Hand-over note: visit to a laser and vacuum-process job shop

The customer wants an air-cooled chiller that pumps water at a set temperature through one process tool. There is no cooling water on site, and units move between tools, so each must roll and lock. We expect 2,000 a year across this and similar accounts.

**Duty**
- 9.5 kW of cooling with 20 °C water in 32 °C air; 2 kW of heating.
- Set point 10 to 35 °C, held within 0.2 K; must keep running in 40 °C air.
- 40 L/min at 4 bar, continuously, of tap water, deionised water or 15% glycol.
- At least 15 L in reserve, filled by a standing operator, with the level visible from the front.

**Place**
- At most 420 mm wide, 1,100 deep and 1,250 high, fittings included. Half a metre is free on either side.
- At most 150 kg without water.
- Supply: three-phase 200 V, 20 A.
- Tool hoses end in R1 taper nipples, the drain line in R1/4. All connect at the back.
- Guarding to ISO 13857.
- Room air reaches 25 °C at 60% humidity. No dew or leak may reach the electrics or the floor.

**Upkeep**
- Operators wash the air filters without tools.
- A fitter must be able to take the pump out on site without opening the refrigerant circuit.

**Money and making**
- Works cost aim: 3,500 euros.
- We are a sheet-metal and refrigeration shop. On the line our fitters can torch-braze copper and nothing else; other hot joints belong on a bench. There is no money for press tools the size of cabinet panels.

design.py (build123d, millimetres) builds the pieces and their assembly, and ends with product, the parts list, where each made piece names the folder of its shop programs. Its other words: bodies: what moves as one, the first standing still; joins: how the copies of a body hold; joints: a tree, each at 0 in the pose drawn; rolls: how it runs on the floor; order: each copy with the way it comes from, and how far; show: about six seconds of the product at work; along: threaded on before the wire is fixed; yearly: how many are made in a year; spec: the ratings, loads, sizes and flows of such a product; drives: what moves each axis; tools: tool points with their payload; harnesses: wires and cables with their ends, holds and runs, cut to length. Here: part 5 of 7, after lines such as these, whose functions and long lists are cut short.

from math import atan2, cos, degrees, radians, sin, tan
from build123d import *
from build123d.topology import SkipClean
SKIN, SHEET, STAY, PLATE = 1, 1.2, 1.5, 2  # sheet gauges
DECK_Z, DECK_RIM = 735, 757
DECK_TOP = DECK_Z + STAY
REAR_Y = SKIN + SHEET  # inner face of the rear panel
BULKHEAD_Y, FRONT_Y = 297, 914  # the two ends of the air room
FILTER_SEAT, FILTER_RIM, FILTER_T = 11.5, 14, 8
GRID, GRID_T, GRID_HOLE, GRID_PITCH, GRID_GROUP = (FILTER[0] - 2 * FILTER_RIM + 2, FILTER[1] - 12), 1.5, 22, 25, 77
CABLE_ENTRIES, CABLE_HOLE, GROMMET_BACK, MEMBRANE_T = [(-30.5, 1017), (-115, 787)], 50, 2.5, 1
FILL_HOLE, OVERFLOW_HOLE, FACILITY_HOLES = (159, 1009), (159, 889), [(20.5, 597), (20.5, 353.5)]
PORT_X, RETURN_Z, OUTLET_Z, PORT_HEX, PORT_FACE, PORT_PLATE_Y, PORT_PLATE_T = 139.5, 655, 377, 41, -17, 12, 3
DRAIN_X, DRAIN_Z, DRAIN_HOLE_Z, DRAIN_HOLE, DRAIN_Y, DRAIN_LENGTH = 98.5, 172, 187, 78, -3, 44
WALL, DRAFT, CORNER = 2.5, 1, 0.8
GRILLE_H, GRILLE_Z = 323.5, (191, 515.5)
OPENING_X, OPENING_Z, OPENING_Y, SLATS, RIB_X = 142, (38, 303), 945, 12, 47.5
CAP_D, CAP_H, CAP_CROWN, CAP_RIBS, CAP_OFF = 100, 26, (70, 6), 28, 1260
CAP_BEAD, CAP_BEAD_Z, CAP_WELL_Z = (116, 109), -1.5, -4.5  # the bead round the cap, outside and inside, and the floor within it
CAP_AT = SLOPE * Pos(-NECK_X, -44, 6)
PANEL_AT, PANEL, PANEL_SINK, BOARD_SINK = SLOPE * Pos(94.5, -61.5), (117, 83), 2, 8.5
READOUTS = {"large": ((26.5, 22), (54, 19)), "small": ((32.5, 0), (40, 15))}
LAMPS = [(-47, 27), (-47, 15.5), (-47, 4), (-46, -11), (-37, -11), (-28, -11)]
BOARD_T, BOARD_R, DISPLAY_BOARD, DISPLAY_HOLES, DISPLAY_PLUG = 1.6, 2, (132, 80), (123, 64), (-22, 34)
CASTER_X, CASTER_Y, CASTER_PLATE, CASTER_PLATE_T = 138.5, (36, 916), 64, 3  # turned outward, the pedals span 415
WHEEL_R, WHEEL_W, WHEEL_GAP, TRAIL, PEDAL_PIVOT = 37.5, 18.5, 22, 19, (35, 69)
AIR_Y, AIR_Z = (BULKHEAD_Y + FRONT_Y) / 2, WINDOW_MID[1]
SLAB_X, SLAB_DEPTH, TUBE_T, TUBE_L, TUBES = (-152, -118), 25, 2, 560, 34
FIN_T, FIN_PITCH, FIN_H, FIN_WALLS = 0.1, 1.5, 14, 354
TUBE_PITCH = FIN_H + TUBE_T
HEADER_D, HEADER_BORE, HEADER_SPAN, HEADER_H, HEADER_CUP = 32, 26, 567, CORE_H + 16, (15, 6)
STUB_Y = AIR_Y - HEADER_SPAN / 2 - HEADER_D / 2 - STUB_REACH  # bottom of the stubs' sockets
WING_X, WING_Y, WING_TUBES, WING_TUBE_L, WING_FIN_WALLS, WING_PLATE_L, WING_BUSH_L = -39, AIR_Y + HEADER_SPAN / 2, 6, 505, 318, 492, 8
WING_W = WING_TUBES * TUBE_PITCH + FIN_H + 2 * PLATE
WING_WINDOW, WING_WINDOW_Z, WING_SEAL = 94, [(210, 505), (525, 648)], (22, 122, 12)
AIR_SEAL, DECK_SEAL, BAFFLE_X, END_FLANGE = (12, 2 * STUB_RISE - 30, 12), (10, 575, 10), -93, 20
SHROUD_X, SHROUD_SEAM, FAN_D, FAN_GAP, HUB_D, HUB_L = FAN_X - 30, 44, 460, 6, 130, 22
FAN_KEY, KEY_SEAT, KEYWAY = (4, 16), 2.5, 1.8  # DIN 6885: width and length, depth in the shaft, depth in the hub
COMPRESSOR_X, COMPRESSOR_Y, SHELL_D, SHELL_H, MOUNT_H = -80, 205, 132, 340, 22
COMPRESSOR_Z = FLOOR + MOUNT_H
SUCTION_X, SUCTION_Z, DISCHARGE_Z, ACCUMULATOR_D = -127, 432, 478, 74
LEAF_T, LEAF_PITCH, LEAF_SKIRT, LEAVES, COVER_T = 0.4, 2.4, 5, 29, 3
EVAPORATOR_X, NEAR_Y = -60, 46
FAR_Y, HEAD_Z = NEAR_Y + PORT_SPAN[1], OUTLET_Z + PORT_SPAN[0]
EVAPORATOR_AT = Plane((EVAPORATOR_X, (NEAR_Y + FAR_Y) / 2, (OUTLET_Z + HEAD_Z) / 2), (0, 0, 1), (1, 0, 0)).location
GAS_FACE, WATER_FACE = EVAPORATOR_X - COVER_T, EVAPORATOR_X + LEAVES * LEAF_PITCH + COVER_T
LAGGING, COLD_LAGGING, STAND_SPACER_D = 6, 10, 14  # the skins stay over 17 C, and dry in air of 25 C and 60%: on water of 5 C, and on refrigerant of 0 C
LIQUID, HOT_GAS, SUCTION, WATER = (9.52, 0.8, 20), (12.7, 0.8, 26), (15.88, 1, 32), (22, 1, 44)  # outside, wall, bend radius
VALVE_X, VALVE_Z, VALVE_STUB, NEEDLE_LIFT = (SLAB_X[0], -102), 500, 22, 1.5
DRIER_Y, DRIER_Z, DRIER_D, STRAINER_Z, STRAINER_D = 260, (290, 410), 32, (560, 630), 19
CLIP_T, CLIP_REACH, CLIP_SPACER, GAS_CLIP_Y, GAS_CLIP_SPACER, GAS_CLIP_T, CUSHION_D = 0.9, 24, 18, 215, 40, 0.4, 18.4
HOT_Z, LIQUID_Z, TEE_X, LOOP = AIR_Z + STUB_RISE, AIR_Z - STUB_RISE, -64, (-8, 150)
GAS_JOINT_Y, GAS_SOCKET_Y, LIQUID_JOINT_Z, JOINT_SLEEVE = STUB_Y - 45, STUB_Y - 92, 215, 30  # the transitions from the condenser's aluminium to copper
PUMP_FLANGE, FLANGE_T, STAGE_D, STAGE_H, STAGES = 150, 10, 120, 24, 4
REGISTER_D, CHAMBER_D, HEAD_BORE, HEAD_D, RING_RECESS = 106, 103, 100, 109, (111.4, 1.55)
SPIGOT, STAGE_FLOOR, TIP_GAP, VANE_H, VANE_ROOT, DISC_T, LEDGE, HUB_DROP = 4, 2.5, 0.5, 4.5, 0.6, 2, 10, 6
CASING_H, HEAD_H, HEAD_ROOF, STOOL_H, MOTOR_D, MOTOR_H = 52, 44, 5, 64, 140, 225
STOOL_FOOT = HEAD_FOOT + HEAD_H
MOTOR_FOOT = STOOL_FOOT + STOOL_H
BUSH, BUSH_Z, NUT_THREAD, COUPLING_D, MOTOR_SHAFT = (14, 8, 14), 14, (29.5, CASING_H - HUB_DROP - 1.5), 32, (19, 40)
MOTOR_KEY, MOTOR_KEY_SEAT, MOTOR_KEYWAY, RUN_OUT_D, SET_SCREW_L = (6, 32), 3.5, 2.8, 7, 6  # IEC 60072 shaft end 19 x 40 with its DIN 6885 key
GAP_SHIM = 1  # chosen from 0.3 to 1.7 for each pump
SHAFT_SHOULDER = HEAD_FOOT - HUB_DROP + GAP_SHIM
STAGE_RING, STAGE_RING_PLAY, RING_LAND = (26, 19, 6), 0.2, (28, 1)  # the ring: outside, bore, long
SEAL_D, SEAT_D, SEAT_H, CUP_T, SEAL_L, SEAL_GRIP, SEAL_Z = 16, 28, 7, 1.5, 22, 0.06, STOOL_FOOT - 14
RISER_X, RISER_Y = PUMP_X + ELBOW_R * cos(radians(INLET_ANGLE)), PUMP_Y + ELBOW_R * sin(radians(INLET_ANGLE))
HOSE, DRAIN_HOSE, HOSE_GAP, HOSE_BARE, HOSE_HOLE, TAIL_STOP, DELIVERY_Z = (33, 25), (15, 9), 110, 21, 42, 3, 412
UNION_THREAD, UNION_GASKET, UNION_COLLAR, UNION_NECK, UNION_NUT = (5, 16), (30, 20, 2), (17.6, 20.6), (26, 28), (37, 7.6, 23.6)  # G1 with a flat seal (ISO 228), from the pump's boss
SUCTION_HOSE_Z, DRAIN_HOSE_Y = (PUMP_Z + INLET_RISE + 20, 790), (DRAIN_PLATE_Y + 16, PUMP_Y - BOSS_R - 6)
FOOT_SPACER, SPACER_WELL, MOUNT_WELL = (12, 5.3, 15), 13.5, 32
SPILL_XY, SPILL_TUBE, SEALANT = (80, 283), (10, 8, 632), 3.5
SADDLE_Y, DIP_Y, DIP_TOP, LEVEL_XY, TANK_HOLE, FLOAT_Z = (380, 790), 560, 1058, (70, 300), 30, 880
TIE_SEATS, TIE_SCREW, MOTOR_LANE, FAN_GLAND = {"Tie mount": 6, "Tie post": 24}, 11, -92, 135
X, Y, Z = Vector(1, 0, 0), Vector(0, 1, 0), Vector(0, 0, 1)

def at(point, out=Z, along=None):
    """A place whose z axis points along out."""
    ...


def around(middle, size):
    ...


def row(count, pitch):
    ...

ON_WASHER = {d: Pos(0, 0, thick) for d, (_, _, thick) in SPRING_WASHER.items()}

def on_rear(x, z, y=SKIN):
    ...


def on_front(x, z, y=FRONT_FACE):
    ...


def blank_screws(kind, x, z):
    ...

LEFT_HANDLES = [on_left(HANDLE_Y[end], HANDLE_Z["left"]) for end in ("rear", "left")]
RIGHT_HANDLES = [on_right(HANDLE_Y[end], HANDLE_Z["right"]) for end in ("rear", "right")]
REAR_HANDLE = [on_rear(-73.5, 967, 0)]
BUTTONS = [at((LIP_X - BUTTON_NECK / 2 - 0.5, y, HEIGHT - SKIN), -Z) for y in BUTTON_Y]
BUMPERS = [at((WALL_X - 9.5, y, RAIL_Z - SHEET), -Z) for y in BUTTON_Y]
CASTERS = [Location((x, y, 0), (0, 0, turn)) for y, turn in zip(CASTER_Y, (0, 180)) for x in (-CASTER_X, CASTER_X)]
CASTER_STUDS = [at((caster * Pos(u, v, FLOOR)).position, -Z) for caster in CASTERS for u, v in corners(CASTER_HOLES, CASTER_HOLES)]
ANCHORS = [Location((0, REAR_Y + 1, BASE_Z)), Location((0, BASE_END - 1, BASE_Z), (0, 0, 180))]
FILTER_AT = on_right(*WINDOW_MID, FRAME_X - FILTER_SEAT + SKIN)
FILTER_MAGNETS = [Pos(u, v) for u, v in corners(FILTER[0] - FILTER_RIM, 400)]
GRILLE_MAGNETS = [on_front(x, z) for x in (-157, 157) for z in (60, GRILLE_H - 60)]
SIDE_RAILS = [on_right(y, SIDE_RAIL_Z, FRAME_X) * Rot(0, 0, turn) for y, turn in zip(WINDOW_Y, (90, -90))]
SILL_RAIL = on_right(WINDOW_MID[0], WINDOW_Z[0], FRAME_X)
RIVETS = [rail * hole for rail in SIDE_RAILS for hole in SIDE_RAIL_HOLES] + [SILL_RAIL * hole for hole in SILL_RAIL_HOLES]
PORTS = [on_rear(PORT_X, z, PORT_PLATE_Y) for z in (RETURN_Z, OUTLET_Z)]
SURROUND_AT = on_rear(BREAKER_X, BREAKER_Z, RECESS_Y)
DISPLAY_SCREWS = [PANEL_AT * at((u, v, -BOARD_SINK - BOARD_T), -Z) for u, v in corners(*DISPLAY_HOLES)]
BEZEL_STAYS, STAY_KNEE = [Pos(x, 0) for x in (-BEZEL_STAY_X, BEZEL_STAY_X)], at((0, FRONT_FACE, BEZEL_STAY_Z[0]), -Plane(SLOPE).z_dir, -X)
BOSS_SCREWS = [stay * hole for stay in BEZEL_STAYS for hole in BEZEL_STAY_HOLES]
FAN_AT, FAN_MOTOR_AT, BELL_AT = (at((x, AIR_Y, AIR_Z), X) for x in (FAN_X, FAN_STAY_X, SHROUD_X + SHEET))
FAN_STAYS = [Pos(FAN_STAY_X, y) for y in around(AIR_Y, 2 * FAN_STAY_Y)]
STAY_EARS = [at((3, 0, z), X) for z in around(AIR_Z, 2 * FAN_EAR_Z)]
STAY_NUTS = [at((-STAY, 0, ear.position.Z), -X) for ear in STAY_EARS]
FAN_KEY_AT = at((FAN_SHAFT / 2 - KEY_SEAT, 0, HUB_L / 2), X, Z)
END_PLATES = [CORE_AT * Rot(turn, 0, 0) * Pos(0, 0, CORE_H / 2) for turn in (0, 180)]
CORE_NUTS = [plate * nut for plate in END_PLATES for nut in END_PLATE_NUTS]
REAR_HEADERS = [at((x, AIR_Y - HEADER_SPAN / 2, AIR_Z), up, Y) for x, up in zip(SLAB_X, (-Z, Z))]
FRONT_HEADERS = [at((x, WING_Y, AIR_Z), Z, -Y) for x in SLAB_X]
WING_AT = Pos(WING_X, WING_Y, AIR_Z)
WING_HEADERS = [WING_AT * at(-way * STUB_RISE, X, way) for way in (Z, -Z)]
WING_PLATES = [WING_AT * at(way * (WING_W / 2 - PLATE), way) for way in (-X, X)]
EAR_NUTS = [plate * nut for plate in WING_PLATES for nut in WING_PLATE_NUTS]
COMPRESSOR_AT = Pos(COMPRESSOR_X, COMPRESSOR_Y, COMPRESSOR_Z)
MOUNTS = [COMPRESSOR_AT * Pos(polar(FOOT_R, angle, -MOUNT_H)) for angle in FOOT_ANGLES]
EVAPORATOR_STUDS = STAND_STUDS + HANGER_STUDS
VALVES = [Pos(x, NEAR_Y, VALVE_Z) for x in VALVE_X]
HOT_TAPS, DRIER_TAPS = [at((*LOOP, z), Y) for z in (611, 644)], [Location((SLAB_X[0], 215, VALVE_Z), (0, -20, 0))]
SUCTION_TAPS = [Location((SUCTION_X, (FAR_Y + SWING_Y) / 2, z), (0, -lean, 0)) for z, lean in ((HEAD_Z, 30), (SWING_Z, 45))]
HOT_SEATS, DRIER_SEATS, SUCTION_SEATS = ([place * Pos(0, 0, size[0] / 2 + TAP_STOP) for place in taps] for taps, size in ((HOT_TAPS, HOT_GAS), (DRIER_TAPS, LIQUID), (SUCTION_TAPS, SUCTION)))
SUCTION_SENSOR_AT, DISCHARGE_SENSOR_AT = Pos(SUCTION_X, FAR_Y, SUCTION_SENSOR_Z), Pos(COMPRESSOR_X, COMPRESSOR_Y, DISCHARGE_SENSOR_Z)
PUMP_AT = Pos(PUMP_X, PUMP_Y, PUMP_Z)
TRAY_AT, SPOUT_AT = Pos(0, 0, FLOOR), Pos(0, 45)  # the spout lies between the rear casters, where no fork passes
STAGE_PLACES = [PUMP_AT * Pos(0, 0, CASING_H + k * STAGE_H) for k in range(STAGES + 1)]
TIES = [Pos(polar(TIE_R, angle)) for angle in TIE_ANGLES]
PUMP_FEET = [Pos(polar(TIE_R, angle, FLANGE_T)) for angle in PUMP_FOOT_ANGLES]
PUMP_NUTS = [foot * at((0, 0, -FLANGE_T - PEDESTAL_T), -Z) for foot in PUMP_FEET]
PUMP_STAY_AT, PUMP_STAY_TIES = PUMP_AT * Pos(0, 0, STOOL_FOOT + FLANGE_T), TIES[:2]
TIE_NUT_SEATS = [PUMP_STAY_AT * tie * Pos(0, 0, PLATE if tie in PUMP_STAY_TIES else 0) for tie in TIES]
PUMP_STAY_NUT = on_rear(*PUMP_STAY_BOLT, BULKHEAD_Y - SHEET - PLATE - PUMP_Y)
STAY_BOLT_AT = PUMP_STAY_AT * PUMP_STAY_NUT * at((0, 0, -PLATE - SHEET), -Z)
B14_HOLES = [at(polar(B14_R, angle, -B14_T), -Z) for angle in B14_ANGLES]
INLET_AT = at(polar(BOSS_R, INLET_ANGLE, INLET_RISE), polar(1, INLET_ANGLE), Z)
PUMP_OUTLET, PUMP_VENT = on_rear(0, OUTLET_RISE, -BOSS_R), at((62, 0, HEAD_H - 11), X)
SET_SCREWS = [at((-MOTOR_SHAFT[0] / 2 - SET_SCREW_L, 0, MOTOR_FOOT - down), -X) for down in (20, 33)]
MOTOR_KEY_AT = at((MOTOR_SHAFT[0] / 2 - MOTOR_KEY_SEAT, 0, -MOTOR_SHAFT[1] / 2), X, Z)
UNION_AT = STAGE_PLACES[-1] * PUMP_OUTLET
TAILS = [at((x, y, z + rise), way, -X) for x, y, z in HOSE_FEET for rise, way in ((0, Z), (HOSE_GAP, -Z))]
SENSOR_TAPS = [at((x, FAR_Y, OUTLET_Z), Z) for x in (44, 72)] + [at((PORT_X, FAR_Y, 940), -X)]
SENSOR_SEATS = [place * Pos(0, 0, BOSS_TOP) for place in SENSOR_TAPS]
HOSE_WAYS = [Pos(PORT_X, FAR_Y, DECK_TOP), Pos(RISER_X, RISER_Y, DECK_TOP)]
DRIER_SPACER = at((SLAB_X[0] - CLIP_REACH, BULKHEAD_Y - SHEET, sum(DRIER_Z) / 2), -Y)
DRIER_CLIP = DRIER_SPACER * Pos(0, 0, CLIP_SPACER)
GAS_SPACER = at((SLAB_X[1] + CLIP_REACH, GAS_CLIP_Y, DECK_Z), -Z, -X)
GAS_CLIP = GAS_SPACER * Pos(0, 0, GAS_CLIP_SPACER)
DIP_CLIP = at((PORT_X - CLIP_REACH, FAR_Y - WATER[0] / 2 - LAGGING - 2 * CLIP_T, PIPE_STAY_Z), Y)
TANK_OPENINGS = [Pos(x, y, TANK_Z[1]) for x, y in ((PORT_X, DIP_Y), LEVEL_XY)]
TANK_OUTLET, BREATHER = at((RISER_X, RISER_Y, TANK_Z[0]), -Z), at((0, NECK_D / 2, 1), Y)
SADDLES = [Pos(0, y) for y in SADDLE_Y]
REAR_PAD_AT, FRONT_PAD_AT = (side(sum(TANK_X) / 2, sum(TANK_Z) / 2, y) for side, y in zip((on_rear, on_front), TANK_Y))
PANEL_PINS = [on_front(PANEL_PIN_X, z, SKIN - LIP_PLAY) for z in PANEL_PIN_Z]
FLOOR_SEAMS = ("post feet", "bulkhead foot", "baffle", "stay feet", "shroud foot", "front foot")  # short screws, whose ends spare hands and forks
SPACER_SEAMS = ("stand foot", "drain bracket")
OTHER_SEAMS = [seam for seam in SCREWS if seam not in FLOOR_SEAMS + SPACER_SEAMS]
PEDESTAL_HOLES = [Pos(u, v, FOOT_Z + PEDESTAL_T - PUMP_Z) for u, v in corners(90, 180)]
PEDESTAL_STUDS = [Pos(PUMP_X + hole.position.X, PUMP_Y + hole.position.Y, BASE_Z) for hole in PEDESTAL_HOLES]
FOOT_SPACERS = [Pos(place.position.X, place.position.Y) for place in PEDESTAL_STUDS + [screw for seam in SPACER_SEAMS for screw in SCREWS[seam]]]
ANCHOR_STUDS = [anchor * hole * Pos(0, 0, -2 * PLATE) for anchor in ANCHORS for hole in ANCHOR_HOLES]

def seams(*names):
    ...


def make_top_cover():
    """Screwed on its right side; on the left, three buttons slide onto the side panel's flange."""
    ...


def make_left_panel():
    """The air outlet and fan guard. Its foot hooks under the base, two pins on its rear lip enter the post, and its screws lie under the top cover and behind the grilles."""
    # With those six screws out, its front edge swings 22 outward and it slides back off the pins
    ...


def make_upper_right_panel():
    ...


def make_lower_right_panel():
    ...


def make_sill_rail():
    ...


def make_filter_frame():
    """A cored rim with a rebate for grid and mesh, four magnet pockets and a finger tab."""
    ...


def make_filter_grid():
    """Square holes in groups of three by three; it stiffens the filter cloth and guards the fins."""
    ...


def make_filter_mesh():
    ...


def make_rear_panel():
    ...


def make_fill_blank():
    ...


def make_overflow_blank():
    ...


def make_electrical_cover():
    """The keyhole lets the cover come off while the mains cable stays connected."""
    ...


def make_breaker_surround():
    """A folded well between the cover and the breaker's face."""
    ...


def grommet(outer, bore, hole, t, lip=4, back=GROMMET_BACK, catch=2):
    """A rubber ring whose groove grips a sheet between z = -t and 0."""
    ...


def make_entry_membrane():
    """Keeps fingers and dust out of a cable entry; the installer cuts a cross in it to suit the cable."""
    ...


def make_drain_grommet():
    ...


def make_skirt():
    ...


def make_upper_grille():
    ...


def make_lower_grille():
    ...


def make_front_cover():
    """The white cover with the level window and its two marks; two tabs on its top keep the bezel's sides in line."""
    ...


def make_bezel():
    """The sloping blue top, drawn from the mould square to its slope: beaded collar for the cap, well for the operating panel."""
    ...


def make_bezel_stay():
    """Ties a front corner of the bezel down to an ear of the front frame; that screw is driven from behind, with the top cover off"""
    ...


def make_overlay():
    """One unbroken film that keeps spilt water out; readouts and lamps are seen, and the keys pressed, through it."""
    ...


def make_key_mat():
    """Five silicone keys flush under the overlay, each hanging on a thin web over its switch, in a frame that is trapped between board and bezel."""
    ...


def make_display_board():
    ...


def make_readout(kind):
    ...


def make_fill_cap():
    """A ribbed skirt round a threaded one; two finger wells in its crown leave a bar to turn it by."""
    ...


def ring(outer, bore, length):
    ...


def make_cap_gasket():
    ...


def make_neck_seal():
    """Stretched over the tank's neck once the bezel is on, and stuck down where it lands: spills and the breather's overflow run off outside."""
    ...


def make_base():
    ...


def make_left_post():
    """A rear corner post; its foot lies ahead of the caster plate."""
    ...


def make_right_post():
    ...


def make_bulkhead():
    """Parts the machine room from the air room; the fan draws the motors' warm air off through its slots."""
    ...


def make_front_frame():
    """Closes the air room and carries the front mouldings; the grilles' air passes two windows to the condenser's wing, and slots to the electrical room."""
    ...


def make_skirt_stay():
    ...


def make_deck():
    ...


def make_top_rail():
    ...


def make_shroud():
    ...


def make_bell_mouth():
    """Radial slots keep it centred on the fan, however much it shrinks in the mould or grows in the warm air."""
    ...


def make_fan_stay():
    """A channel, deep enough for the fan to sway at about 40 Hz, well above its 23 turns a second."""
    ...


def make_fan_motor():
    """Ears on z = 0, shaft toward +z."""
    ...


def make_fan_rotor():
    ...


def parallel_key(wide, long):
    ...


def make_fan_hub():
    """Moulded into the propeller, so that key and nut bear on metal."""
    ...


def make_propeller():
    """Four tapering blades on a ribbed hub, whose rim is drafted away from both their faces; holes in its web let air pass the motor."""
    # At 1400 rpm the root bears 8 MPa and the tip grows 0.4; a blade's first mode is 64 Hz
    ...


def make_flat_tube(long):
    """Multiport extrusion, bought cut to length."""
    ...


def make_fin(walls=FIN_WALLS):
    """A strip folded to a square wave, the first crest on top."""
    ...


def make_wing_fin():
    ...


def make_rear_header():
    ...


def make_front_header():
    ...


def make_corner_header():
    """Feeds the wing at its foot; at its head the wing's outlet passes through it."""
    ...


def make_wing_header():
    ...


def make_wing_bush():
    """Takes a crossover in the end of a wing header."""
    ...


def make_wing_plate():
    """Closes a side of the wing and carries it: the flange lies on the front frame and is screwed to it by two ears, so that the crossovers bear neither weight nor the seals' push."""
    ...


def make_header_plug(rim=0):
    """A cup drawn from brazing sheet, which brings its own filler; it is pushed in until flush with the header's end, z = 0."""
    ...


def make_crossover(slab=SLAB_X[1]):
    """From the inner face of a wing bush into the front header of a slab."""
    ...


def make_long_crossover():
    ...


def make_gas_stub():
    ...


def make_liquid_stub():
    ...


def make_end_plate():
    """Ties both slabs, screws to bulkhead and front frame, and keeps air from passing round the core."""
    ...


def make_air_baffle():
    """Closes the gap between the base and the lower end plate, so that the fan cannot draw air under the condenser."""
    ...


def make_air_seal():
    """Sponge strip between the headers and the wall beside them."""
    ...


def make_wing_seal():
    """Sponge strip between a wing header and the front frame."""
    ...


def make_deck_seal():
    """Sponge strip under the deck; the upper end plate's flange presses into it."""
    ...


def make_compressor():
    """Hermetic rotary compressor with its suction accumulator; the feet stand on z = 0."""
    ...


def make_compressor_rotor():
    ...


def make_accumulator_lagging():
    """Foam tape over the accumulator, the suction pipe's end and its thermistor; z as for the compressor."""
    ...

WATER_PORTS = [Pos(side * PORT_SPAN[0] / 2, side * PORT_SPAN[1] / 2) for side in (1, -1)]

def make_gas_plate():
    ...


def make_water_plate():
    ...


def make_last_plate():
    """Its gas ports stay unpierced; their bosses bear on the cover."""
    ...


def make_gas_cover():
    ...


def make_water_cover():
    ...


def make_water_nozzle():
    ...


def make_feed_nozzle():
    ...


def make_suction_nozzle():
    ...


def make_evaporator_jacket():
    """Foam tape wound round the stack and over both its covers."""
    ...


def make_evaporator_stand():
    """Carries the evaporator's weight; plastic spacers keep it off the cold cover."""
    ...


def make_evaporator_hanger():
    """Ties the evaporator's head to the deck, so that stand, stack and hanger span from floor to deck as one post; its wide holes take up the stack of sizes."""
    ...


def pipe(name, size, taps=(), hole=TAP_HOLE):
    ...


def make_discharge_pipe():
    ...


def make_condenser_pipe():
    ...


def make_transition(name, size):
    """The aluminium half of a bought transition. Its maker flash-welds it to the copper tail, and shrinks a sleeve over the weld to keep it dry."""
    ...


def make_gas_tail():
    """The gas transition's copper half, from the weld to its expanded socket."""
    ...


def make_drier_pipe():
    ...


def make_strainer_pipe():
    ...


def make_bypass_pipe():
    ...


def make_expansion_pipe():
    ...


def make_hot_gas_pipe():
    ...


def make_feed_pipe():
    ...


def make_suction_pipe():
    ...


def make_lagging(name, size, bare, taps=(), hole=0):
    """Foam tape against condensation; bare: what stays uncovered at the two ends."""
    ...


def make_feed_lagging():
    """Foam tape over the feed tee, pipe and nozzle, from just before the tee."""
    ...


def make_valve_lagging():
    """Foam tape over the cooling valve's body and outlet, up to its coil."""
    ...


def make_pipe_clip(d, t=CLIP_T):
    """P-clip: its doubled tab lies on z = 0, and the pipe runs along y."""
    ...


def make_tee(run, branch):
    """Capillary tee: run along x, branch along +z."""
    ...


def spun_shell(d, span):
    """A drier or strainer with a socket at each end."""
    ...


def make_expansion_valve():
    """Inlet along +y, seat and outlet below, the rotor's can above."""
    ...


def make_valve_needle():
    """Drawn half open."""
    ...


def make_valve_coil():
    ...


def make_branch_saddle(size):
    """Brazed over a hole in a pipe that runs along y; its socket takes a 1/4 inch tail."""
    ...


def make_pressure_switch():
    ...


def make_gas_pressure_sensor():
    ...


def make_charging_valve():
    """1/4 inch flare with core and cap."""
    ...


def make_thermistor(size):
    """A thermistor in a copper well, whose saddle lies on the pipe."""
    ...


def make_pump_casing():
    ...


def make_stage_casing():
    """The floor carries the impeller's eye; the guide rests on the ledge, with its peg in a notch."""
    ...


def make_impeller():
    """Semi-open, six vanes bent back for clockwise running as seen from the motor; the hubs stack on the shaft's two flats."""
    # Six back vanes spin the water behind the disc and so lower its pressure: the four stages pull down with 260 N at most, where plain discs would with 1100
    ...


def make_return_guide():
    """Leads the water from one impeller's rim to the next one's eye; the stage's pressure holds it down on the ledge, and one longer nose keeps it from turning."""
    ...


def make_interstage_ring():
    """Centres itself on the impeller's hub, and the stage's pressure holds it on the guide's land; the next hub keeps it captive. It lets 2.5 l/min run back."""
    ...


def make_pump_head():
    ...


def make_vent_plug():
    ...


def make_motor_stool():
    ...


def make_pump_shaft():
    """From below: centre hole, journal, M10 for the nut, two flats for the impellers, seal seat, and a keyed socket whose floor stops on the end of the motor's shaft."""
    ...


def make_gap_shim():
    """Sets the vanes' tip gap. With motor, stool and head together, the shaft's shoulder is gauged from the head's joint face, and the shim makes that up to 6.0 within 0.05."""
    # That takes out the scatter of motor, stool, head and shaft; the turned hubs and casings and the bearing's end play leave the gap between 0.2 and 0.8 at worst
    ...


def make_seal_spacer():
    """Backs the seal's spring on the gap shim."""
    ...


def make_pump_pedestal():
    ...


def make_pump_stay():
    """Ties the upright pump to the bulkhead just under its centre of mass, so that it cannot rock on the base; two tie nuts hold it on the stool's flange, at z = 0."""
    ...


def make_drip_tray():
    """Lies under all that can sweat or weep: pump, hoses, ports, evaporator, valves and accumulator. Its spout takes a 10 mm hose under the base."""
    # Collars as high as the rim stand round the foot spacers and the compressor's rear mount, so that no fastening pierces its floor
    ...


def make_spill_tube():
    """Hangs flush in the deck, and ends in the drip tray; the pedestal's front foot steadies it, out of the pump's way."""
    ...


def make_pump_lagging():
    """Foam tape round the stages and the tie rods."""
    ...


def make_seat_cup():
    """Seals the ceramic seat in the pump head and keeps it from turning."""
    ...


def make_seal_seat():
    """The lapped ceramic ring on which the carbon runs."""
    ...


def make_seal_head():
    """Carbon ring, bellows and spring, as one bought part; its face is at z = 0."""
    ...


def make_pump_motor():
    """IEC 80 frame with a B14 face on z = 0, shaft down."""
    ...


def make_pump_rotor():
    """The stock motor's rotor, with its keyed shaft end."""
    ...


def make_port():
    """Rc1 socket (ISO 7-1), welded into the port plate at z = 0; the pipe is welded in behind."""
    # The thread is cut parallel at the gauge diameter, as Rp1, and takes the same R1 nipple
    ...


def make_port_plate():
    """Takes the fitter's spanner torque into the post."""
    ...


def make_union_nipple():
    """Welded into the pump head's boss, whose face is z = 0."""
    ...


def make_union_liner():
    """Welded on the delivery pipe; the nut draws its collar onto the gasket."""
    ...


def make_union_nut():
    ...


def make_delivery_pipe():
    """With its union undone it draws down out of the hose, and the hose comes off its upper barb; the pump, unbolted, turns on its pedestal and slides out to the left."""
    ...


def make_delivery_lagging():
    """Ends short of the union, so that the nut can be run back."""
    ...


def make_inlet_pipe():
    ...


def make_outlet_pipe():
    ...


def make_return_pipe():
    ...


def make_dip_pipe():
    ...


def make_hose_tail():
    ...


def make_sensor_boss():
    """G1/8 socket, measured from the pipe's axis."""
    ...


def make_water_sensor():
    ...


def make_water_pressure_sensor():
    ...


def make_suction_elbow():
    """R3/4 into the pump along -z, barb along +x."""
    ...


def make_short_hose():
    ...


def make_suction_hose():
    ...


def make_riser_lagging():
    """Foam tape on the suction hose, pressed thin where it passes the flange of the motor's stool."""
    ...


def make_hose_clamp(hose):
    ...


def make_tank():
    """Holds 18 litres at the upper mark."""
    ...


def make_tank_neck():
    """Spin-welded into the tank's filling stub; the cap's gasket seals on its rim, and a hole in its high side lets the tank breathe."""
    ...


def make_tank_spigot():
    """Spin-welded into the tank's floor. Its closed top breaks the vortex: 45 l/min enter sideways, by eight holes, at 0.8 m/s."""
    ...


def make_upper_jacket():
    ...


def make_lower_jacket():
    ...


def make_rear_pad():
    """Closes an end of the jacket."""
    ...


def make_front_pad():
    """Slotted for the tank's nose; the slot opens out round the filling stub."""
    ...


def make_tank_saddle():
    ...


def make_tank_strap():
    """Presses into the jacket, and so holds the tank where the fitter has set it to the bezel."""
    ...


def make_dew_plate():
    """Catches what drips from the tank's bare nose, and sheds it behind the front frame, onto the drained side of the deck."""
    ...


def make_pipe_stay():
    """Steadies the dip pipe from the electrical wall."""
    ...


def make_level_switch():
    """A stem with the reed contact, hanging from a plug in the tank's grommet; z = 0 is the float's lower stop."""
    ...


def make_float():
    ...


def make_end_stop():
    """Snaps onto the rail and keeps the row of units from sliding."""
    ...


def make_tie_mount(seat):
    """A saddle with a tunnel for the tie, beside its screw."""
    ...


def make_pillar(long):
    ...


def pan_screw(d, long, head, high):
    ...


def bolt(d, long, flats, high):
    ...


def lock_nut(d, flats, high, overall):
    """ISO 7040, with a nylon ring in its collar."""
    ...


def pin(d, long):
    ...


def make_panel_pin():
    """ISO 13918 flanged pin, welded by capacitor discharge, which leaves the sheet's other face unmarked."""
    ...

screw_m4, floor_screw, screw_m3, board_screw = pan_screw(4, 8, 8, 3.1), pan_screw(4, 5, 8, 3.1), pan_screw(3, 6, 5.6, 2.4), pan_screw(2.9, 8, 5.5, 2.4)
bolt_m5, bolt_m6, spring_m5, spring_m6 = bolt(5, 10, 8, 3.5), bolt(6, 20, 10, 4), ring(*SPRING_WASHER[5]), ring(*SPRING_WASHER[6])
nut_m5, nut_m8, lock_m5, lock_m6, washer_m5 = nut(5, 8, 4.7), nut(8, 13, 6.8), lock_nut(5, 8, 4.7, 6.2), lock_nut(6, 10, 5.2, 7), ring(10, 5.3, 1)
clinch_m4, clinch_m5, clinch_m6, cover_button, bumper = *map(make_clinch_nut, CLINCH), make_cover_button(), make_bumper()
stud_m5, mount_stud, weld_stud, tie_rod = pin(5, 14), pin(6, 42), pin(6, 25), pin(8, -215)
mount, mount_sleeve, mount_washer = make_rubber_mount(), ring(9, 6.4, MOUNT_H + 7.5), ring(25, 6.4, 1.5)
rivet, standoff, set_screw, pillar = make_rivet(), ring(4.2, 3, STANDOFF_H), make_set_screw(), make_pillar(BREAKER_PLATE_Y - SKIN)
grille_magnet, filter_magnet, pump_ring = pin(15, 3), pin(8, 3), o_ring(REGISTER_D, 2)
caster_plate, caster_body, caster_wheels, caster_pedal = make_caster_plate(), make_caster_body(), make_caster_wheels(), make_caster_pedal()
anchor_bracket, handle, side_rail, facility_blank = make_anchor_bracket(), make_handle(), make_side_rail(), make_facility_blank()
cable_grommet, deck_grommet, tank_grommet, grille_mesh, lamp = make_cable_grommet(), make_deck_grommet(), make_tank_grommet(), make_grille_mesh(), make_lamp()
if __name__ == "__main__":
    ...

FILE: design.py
    flat_tube, fin, rear_header, header_plug = make_flat_tube(TUBE_L), make_fin(), make_rear_header(), make_header_plug()
    wing_tube, wing_fin, wing_header, wing_bush, wing_plate = make_flat_tube(WING_TUBE_L), make_wing_fin(), make_wing_header(), make_wing_bush(), make_wing_plate()

    end_plate, air_seal, wing_seal, fan_stay = make_end_plate(), make_air_seal(), make_wing_seal(), make_fan_stay()
    hot_saddle, suction_saddle, stand_spacer, washer_m6 = make_branch_saddle(HOT_GAS), make_branch_saddle(SUCTION), ring(STAND_SPACER_D, 6.4, COLD_LAGGING), ring(12, 6.4, 1.6)
    gas_plate, water_plate, water_nozzle = make_gas_plate(), make_water_plate(), make_water_nozzle()
    valve, needle, coil, gas_sensor, charging_valve = make_expansion_valve(), make_valve_needle(), make_valve_coil(), make_gas_pressure_sensor(), make_charging_valve()
    stage_casing, impeller, return_guide = make_stage_casing(), make_impeller(), make_return_guide()
    hose_tail, short_hose, hose_clamp, drain_clamp = make_hose_tail(), make_short_hose(), make_hose_clamp(HOSE), make_hose_clamp(DRAIN_HOSE)
    sensor_boss, water_sensor, tank_saddle, tank_strap = make_sensor_boss(), make_water_sensor(), make_tank_saddle(), make_tank_strap()
    hose_grommet, hose_lagging = grommet(50, HOSE[0] + 0.5, HOSE_HOLE, STAY, lip=3), ring(HOSE[0] + 2 * LAGGING, HOSE[0], HOSE_GAP - 2 * HOSE_BARE)
    washer_m8, sealing_washer, port, end_stop = ring(16, 8.4, 1.6), ring(14, 10, 1), make_port(), make_end_stop()
    tie_mount, tie_post, entry_membrane = *map(make_tie_mount, TIE_SEATS.values()), make_entry_membrane()
    panel_pin, bezel_stay, boss_screw, interstage_ring = make_panel_pin(), make_bezel_stay(), pan_screw(2.9, 13, 5.5, 2.4), make_interstage_ring()
    foot_spacer, spacer_screw, pedestal_stud = ring(*FOOT_SPACER), pan_screw(4, 20, 8, 3.1), pin(5, 30)

    assembly = Compound(children=[
        Location() * make_base(),  # Base-1
        *[place * stud_m5 for place in CASTER_STUDS],  # Caster stud
        *[place * Pos(0, 0, PLATE + CASTER_PLATE_T) * washer_m5 for place in CASTER_STUDS],  # Caster washer
        *[place * Pos(0, 0, PLATE + CASTER_PLATE_T + 1) * nut_m5 for place in CASTER_STUDS],  # Caster nut
        *[place * caster_plate for place in CASTERS],  # Caster plate
        *[place * caster_body for place in CASTERS],  # Caster body
        *[place * at((0, TRAIL, WHEEL_R), X) * caster_wheels for place in CASTERS],  # Caster wheels
        *[place * caster_pedal for place in CASTERS[2:]],  # Caster pedal
        *[place * anchor_bracket for place in ANCHORS],  # Anchor bracket
        *[place * stud_m5 for place in ANCHOR_STUDS],  # Anchor stud
        *[place * Pos(0, 0, 2 * PLATE) * nut_m5 for place in ANCHOR_STUDS],  # Anchor nut
        Location() * make_left_post(),  # Left post-1
        Location() * make_right_post(),  # Right post-1
        Location() * make_bulkhead(),  # Bulkhead-1
        Location() * make_front_frame(),  # Front frame-1
        Location() * make_skirt_stay(),  # Skirt stay-1
        Location() * make_deck(),  # Deck-1
        Location() * make_top_rail(),  # Top rail-1
        *[place * screw_m4 for place in seams(*OTHER_SEAMS)],  # Screw
        *[place * floor_screw for place in seams(*FLOOR_SEAMS)],  # Floor screw

        Location() * make_top_cover(),  # Top cover-1
        *[place * cover_button for place in BUTTONS],  # Cover button
        *[place * bumper for place in BUMPERS],  # Cover bumper
        Location() * make_left_panel(),  # Left panel-1
        *[place * panel_pin for place in PANEL_PINS],  # Panel pin
        Location() * make_upper_right_panel(),  # Upper right panel-1
        Location() * make_lower_right_panel(),  # Lower right panel-1
        *[place * side_rail for place in SIDE_RAILS],  # Side rail
        SILL_RAIL * make_sill_rail(),  # Sill rail-1
        *[place * rivet for place in RIVETS],  # Rivet
        FILTER_AT * make_filter_frame(),  # Filter frame-1
        FILTER_AT * Pos(0, 0, FILTER_T - WALL - GRID_T) * make_filter_grid(),  # Filter grid-1
        FILTER_AT * Pos(0, 0, FILTER_T - WALL - 2 * GRID_T) * make_filter_mesh(),  # Filter mesh-1
        *[FILTER_AT * place * filter_magnet for place in FILTER_MAGNETS],  # Filter magnet
        *[place * handle for place in LEFT_HANDLES + RIGHT_HANDLES + REAR_HANDLE],  # Handle
        Location() * make_rear_panel(),  # Rear panel-1
        on_rear(*FILL_HOLE, REAR_Y) * make_fill_blank(),  # Fill blank-1
        *[place * screw_m3 for place in blank_screws("fill", *FILL_HOLE)],  # Blank screw
        on_rear(*OVERFLOW_HOLE, REAR_Y) * make_overflow_blank(),  # Overflow blank-1
        *[on_rear(*hole, REAR_Y) * facility_blank for hole in FACILITY_HOLES],  # Facility blank
        Location() * make_electrical_cover(),  # Electrical cover-1
        SURROUND_AT * make_breaker_surround(),  # Breaker surround-1
        *[on_rear(*entry, 0) * cable_grommet for entry in CABLE_ENTRIES],  # Cable grommet
        *[on_front(*entry, SKIN + GROMMET_BACK) * entry_membrane for entry in CABLE_ENTRIES],  # Entry membrane
        on_rear(DRAIN_X, DRAIN_HOLE_Z) * make_drain_grommet(),  # Drain grommet-1
        Location() * make_skirt(),  # Skirt-1
        Pos(0, 0, GRILLE_Z[0]) * make_lower_grille(),  # Lower grille-1
        Pos(0, 0, GRILLE_Z[1]) * make_upper_grille(),  # Upper grille-1
        *[on_front(0, z + sum(OPENING_Z) / 2, OPENING_Y) * grille_mesh for z in GRILLE_Z],  # Grille mesh
        *[Pos(0, 0, z) * place * grille_magnet for z in GRILLE_Z for place in GRILLE_MAGNETS],  # Grille magnet
        Location() * make_front_cover(),  # Front cover-1
        Location() * make_bezel(),  # Bezel-1
        *[place * bezel_stay for place in BEZEL_STAYS],  # Bezel stay
        *[place * boss_screw for place in BOSS_SCREWS],  # Boss screw
        PANEL_AT * Pos(0, 0, -PANEL_SINK) * make_overlay(),  # Overlay-1
        PANEL_AT * Pos(0, 0, -BOARD_SINK) * make_key_mat(),  # Key mat-1
        PANEL_AT * Pos(0, 0, -BOARD_SINK - BOARD_T) * make_display_board(),  # Display board-1
        PANEL_AT * Pos(*READOUTS["large"][0], -BOARD_SINK) * make_readout("large"),  # Large readout-1
        PANEL_AT * Pos(*READOUTS["small"][0], -BOARD_SINK) * make_readout("small"),  # Small readout-1
        *[PANEL_AT * Pos(u, v, -BOARD_SINK) * lamp for u, v in LAMPS],  # Lamp
        *[place * board_screw for place in DISPLAY_SCREWS],  # Display screw
        CAP_AT * make_fill_cap(),  # Fill cap-1
        CAP_AT * Pos(0, 0, CAP_H - WALL - 2) * make_cap_gasket(),  # Cap gasket-1
        CAP_AT * Pos(0, 0, CAP_WELL_Z) * make_neck_seal(),  # Neck seal-1

        Location() * make_shroud(),  # Shroud-1
        BELL_AT * make_bell_mouth(),  # Bell mouth-1
        *[place * fan_stay for place in FAN_STAYS],  # Fan stay
        FAN_MOTOR_AT * make_fan_motor(),  # Fan motor-1
        FAN_MOTOR_AT * make_fan_rotor(),  # Fan rotor-1
        *[stay * seat * clinch_m5 for stay in FAN_STAYS for seat in STAY_NUTS],  # Fan nut
        *[stay * ear * spring_m5 for stay in FAN_STAYS for ear in STAY_EARS],  # Fan washer
        *[stay * ear * ON_WASHER[5] * bolt_m5 for stay in FAN_STAYS for ear in STAY_EARS],  # Fan bolt
        FAN_AT * FAN_KEY_AT * parallel_key(*FAN_KEY),  # Fan key-1
        FAN_AT * make_fan_hub(),  # Fan hub-1
        FAN_AT * make_propeller(),  # Propeller-1
        FAN_AT * Pos(0, 0, HUB_L) * ring(24, 8.4, 2),  # Propeller washer-1
        FAN_AT * Pos(0, 0, HUB_L + 2) * lock_nut(8, 13, 6.8, 9.2),  # Propeller nut-1

        *[Pos(x, AIR_Y, AIR_Z + z) * flat_tube for x in SLAB_X for z in row(TUBES, TUBE_PITCH)],  # Flat tube
        *[Location((x + SLAB_DEPTH / 2, AIR_Y + row(FIN_WALLS, FIN_PITCH)[0], AIR_Z + z - FIN_H / 2), (0, 0, 90)) * fin for x in SLAB_X for z in row(TUBES + 1, TUBE_PITCH)],  # Fin
        *[place * rear_header for place in REAR_HEADERS],  # Rear header
        FRONT_HEADERS[0] * make_front_header(),  # Front header-1
        FRONT_HEADERS[1] * make_corner_header(),  # Corner header-1
        *[Pos(place.position) * at(way * HEADER_H / 2, way) * header_plug for way in (Z, -Z) for place in REAR_HEADERS + FRONT_HEADERS],  # Header plug
        *[place * Pos(0, 0, WING_W / 2) * header_plug for place in WING_HEADERS],  # Header plug
        *[place * wing_header for place in WING_HEADERS],  # Wing header
        *[WING_AT * at((u, 0, 0), X) * wing_tube for u in row(WING_TUBES, TUBE_PITCH)],  # Wing tube
        *[WING_AT * at((u - FIN_H / 2, SLAB_DEPTH / 2, row(WING_FIN_WALLS, FIN_PITCH)[0]), X, Z) * wing_fin for u in row(WING_TUBES + 1, TUBE_PITCH)],  # Wing fin
        *[place * wing_plate for place in WING_PLATES],  # Wing plate
        *[place * clinch_m4 for place in EAR_NUTS],  # Ear nut
        *[place * Pos(0, 0, -WING_W / 2) * wing_bush for place in WING_HEADERS],  # Wing bush
        WING_HEADERS[0] * at((0, 0, WING_BUSH_L - WING_W / 2), -Z) * make_crossover(),  # Crossover-1
        WING_HEADERS[1] * at((0, 0, WING_BUSH_L - WING_W / 2), -Z) * make_long_crossover(),  # Long crossover-1
        on_rear(SLAB_X[1], HOT_Z, STUB_Y) * make_gas_stub(),  # Gas stub-1
        on_rear(SLAB_X[0], LIQUID_Z, STUB_Y) * make_liquid_stub(),  # Liquid stub-1
        *[place * end_plate for place in END_PLATES],  # End plate
        *[place * clinch_m4 for place in CORE_NUTS],  # Clinch nut
        *[place * air_seal for place in (on_front(SLAB_X[0], AIR_Z, BULKHEAD_Y), on_rear(SLAB_X[0], AIR_Z, FRONT_Y))],  # Air seal
        *[at((WING_X, FRONT_Y, z), -Y, Z) * wing_seal for z in around(AIR_Z, AIR_SEAL[1] + WING_SEAL[0])],  # Wing seal
        at((BAFFLE_X - PLATE / 2, AIR_Y, DECK_Z), -Z) * make_deck_seal(),  # Deck seal-1
        Location() * make_air_baffle(),  # Air baffle-1

        COMPRESSOR_AT * make_compressor(),  # Compressor-1
        COMPRESSOR_AT * make_compressor_rotor(),  # Compressor rotor-1
        Pos(SUCTION_X, FAR_Y, COMPRESSOR_Z) * make_accumulator_lagging(),  # Accumulator lagging-1
        *[place * Pos(0, 0, -PLATE) * mount_stud for place in MOUNTS],  # Mount stud
        *[place * mount for place in MOUNTS],  # Rubber mount
        *[place * mount_sleeve for place in MOUNTS],  # Mount sleeve
        *[place * Pos(0, 0, MOUNT_H + 7.5) * mount_washer for place in MOUNTS],  # Mount washer
        *[place * Pos(0, 0, MOUNT_H + 9) * lock_m6 for place in MOUNTS],  # Mount nut
        *[EVAPORATOR_AT * Pos(0, 0, k * LEAF_PITCH) * gas_plate for k in range(0, LEAVES - 1, 2)],  # Gas plate
        *[EVAPORATOR_AT * Pos(0, 0, k * LEAF_PITCH) * water_plate for k in range(1, LEAVES, 2)],  # Water plate
        EVAPORATOR_AT * Pos(0, 0, (LEAVES - 1) * LEAF_PITCH) * make_last_plate(),  # Last plate-1
        EVAPORATOR_AT * Pos(0, 0, -COVER_T) * make_gas_cover(),  # Gas cover-1
        EVAPORATOR_AT * Pos(0, 0, LEAVES * LEAF_PITCH) * make_water_cover(),  # Water cover-1
        *[EVAPORATOR_AT * place * Pos(0, 0, WATER_FACE - EVAPORATOR_X) * water_nozzle for place in WATER_PORTS],  # Water nozzle
        at((GAS_FACE, NEAR_Y, OUTLET_Z), -X) * make_feed_nozzle(),  # Feed nozzle-1
        at((GAS_FACE, FAR_Y, HEAD_Z), -X) * make_suction_nozzle(),  # Suction nozzle-1
        EVAPORATOR_AT * make_evaporator_jacket(),  # Evaporator jacket-1
        Location() * make_evaporator_stand(),  # Evaporator stand-1
        Location() * make_evaporator_hanger(),  # Evaporator hanger-1
        *[place * weld_stud for place in EVAPORATOR_STUDS],  # Evaporator stud
        *[place * stand_spacer for place in EVAPORATOR_STUDS],  # Evaporator spacer
        *[place * Pos(0, 0, COLD_LAGGING + PLATE) * washer_m6 for place in EVAPORATOR_STUDS],  # Evaporator washer
        *[place * Pos(0, 0, COLD_LAGGING + PLATE + 1.6) * lock_m6 for place in EVAPORATOR_STUDS],  # Evaporator nut
        Location() * make_discharge_pipe(),  # Discharge pipe-1
        Location() * make_condenser_pipe(),  # Condenser pipe-1
        Location() * make_transition("gas transition", HOT_GAS),  # Gas transition-1
        on_rear(SLAB_X[1], HOT_Z, GAS_JOINT_Y) * make_gas_tail(),  # Gas tail-1
        on_rear(SLAB_X[1], HOT_Z, GAS_JOINT_Y + JOINT_SLEEVE / 2) * ring(HOT_GAS[0] + 2, HOT_GAS[0], JOINT_SLEEVE),  # Gas sleeve-1
        Location() * make_transition("liquid transition", LIQUID),  # Liquid transition-1
        Location() * pipe("liquid tail", LIQUID),  # Liquid tail-1
        Pos(SLAB_X[0], DRIER_Y, LIQUID_JOINT_Z - JOINT_SLEEVE / 2) * ring(LIQUID[0] + 2, LIQUID[0], JOINT_SLEEVE),  # Liquid sleeve-1
        Location() * make_drier_pipe(),  # Drier pipe-1
        Location() * make_strainer_pipe(),  # Strainer pipe-1
        Location() * make_bypass_pipe(),  # Bypass pipe-1
        Location() * make_expansion_pipe(),  # Expansion pipe-1
        Location() * make_hot_gas_pipe(),  # Hot gas pipe-1
        Location() * make_feed_pipe(),  # Feed pipe-1
        Location() * make_suction_pipe(),  # Suction pipe-1
        at((TEE_X, LOOP[1], HOT_Z), -Z) * make_tee(HOT_GAS, LIQUID),  # Bypass tee-1
        Pos(VALVE_X[1], NEAR_Y, OUTLET_Z) * make_tee(LIQUID, LIQUID),  # Feed tee-1
        Pos(SLAB_X[0], DRIER_Y, DRIER_Z[0]) * spun_shell(DRIER_D, DRIER_Z),  # Drier-1
        Pos(TEE_X, LOOP[1], STRAINER_Z[0]) * spun_shell(STRAINER_D, STRAINER_Z),  # Strainer-1
        *[place * valve for place in VALVES],  # Expansion valve
        *[place * needle for place in VALVES],  # Valve needle
        *[place * coil for place in VALVES],  # Valve coil
        *[place * hot_saddle for place in HOT_TAPS],  # Discharge saddle
        DRIER_TAPS[0] * make_branch_saddle(LIQUID),  # Liquid saddle-1
        *[place * suction_saddle for place in SUCTION_TAPS],  # Suction saddle
        HOT_SEATS[0] * make_pressure_switch(),  # Pressure switch-1
        *[place * gas_sensor for place in (HOT_SEATS[1], SUCTION_SEATS[0])],  # Gas pressure sensor
        *[place * charging_valve for place in (DRIER_SEATS[0], SUCTION_SEATS[1])],  # Charging valve
        SUCTION_SENSOR_AT * make_thermistor(SUCTION),  # Suction sensor-1
        DISCHARGE_SENSOR_AT * make_thermistor(HOT_GAS),  # Discharge sensor-1
        Location() * make_lagging("suction", SUCTION, (12, 52), SUCTION_TAPS, 9),  # Suction lagging-1
        Location() * make_lagging("expansion", LIQUID, (9, 9)),  # Expansion lagging-1
        Pos(VALVE_X[1], NEAR_Y, OUTLET_Z) * make_feed_lagging(),  # Feed lagging-1
        VALVES[0] * make_valve_lagging(),  # Valve lagging-1
        GAS_SPACER * make_pillar(GAS_CLIP_SPACER),  # Gas clip spacer-1
        GAS_CLIP * make_pipe_clip(CUSHION_D, GAS_CLIP_T),  # Gas clip-1
        on_rear(SLAB_X[1], HOT_Z, GAS_CLIP_Y + 6) * ring(CUSHION_D, HOT_GAS[0], 12),  # Clip cushion-1
        DRIER_SPACER * make_pillar(CLIP_SPACER),  # Clip spacer-1
        DRIER_CLIP * make_pipe_clip(DRIER_D),  # Drier clip-1

        PUMP_AT * make_pump_pedestal(),  # Pump pedestal-1
        *[place * pedestal_stud for place in PEDESTAL_STUDS],  # Pedestal stud

        *[PUMP_AT * hole * lock_m5 for hole in PEDESTAL_HOLES],  # Pedestal nut
        TRAY_AT * make_drip_tray(),  # Drip tray-1
        *[TRAY_AT * place * foot_spacer for place in FOOT_SPACERS],  # Foot spacer
        *[place * spacer_screw for place in seams(*SPACER_SEAMS)],  # Spacer screw
        at((*SPILL_XY, DECK_TOP), -Z) * make_spill_tube(),  # Spill tube-1
        STAGE_PLACES[0] * make_pump_lagging(),  # Pump lagging-1
        PUMP_AT * make_pump_casing(),  # Pump casing-1
        *[PUMP_AT * place * clinch_m6 for place in PUMP_NUTS],  # Pump nut
        *[PUMP_AT * place * spring_m6 for place in PUMP_FEET],  # Pump washer
        *[PUMP_AT * place * ON_WASHER[6] * bolt_m6 for place in PUMP_FEET],  # Pump bolt
        PUMP_AT * Pos(0, 0, BUSH_Z) * ring(*BUSH),  # Foot bush-1
        *[place * stage_casing for place in STAGE_PLACES[:-1]],  # Stage casing
        *[place * impeller for place in STAGE_PLACES[:-1]],  # Impeller
        *[place * return_guide for place in STAGE_PLACES[:-1]],  # Return guide
        *[place * Pos(0, 0, LEDGE + RING_LAND[1]) * interstage_ring for place in STAGE_PLACES[:-1]],  # Interstage ring
        *[place * Pos(0, 0, -RING_RECESS[1] / 2) * pump_ring for place in STAGE_PLACES],  # Pump O-ring
        STAGE_PLACES[-1] * make_pump_head(),  # Pump head-1
        PUMP_AT * Pos(0, 0, SEAL_Z) * make_seal_seat(),  # Seal seat-1
        PUMP_AT * Pos(0, 0, SEAL_Z) * make_seat_cup(),  # Seat cup-1
        PUMP_AT * Pos(0, 0, SEAL_Z) * make_seal_head(),  # Seal head-1
        PUMP_AT * Pos(0, 0, SHAFT_SHOULDER) * make_seal_spacer(),  # Seal spacer-1
        PUMP_AT * Pos(0, 0, SHAFT_SHOULDER - GAP_SHIM) * make_gap_shim(),  # Gap shim-1
        PUMP_AT * Pos(0, 0, STOOL_FOOT + FLANGE_T + 1) * ring(40, SEAL_D - 0.4, 2.5),  # Flinger-1
        STAGE_PLACES[-1] * PUMP_VENT * Pos(0, 0, 1) * make_vent_plug(),  # Vent plug-1
        PUMP_AT * Pos(0, 0, STOOL_FOOT) * make_motor_stool(),  # Motor stool-1
        *[PUMP_AT * place * Pos(0, 0, 216) * tie_rod for place in TIES],  # Tie rod
        *[place * washer_m8 for place in TIE_NUT_SEATS],  # Tie washer
        *[place * Pos(0, 0, 1.6) * nut_m8 for place in TIE_NUT_SEATS],  # Tie nut
        PUMP_STAY_AT * make_pump_stay(),  # Pump stay-1
        PUMP_STAY_AT * PUMP_STAY_NUT * clinch_m6,  # Pump nut-5
        STAY_BOLT_AT * spring_m6,  # Pump washer-5
        STAY_BOLT_AT * ON_WASHER[6] * bolt(6, 12, 10, 4),  # Stay bolt-1
        PUMP_AT * make_pump_shaft(),  # Pump shaft-1
        PUMP_AT * at((0, 0, CASING_H - HUB_DROP), -Z) * ring(20, 10.5, 2),  # Impeller washer-1
        PUMP_AT * at((0, 0, CASING_H - HUB_DROP - 2), -Z) * lock_nut(10, 16, 8.4, 11.4),  # Impeller nut-1
        *[PUMP_AT * place * set_screw for place in SET_SCREWS],  # Set screw
        PUMP_AT * Pos(0, 0, MOTOR_FOOT) * make_pump_motor(),  # Pump motor-1
        PUMP_AT * Pos(0, 0, MOTOR_FOOT) * make_pump_rotor(),  # Pump rotor-1
        PUMP_AT * Pos(0, 0, MOTOR_FOOT) * MOTOR_KEY_AT * parallel_key(*MOTOR_KEY),  # Motor key-1
        *[PUMP_AT * Pos(0, 0, MOTOR_FOOT) * place * spring_m6 for place in B14_HOLES],  # Motor washer
        *[PUMP_AT * Pos(0, 0, MOTOR_FOOT) * place * ON_WASHER[6] * bolt_m6 for place in B14_HOLES],  # Motor bolt
        PUMP_AT * INLET_AT * make_suction_elbow(),  # Suction elbow-1

        *[place * port for place in PORTS],  # Port
        Location() * make_port_plate(),  # Port plate-1
        UNION_AT * make_union_nipple(),  # Union nipple-1
        UNION_AT * Pos(0, 0, UNION_THREAD[1]) * ring(*UNION_GASKET),  # Union gasket-1
        UNION_AT * make_union_liner(),  # Union liner-1
        UNION_AT * make_union_nut(),  # Union nut-1
        Location() * make_delivery_pipe(),  # Delivery pipe-1
        Location() * make_inlet_pipe(),  # Inlet pipe-1
        Location() * make_outlet_pipe(),  # Outlet pipe-1
        Location() * make_return_pipe(),  # Return pipe-1
        Location() * make_dip_pipe(),  # Dip pipe-1
        *[place * hose_tail for place in TAILS],  # Hose tail
        *[place * Pos(0, 0, TAIL_STOP) * short_hose for place in TAILS[::2]],  # Short hose
        *[place * Pos(0, 0, HOSE_BARE) * hose_lagging for place in TAILS[::2]],  # Hose lagging
        Pos(RISER_X, RISER_Y, SUCTION_HOSE_Z[0]) * make_suction_hose(),  # Suction hose-1
        Location() * make_riser_lagging(),  # Riser lagging-1
        *[place * Pos(0, 0, TAIL_STOP + 12) * hose_clamp for place in TAILS],  # Hose clamp
        *[Pos(RISER_X, RISER_Y, z) * hose_clamp for z in (SUCTION_HOSE_Z[0] + 12, SUCTION_HOSE_Z[1] - 12)],  # Hose clamp
        *[place * sensor_boss for place in SENSOR_TAPS],  # Sensor boss
        *[place * sealing_washer for place in SENSOR_SEATS + [STAGE_PLACES[-1] * PUMP_VENT]],  # Sealing washer
        *[place * Pos(0, 0, 1) * water_sensor for place in SENSOR_SEATS[::2]],  # Water sensor
        SENSOR_SEATS[1] * Pos(0, 0, 1) * make_water_pressure_sensor(),  # Water pressure sensor-1
        Location() * make_delivery_lagging(),  # Delivery lagging-1
        Location() * make_lagging("inlet", WATER, (13, 14)),  # Inlet lagging-1
        Location() * make_lagging("outlet", WATER, (14, 15), SENSOR_TAPS[:2], 18),  # Outlet lagging-1
        Location() * make_lagging("return", WATER, (15, 13)),  # Return lagging-1
        Location() * make_lagging("dip", WATER, (13, 160), SENSOR_TAPS[2:], 18),  # Dip lagging-1
        *[place * hose_grommet for place in HOSE_WAYS],  # Hose grommet
        Location() * make_dew_plate(),  # Dew plate-1
        Location() * make_pipe_stay(),  # Pipe stay-1
        DIP_CLIP * make_pipe_clip(WATER[0] + 2 * LAGGING),  # Dip clip-1
        Location() * make_tank(),  # Tank-1
        CAP_AT * make_tank_neck(),  # Tank neck-1
        TANK_OUTLET * make_tank_spigot(),  # Tank spigot-1
        *[place * tank_grommet for place in TANK_OPENINGS],  # Tank grommet
        Location() * make_upper_jacket(),  # Upper jacket-1
        Location() * make_lower_jacket(),  # Lower jacket-1
        REAR_PAD_AT * make_rear_pad(),  # Rear pad-1
        FRONT_PAD_AT * make_front_pad(),  # Front pad-1
        *[place * tank_saddle for place in SADDLES],  # Tank saddle
        *[place * tank_strap for place in SADDLES],  # Tank strap
        Pos(*LEVEL_XY, FLOAT_Z) * make_level_switch(),  # Level switch-1
        Pos(*LEVEL_XY, FLOAT_Z) * make_float(),  # Float-1
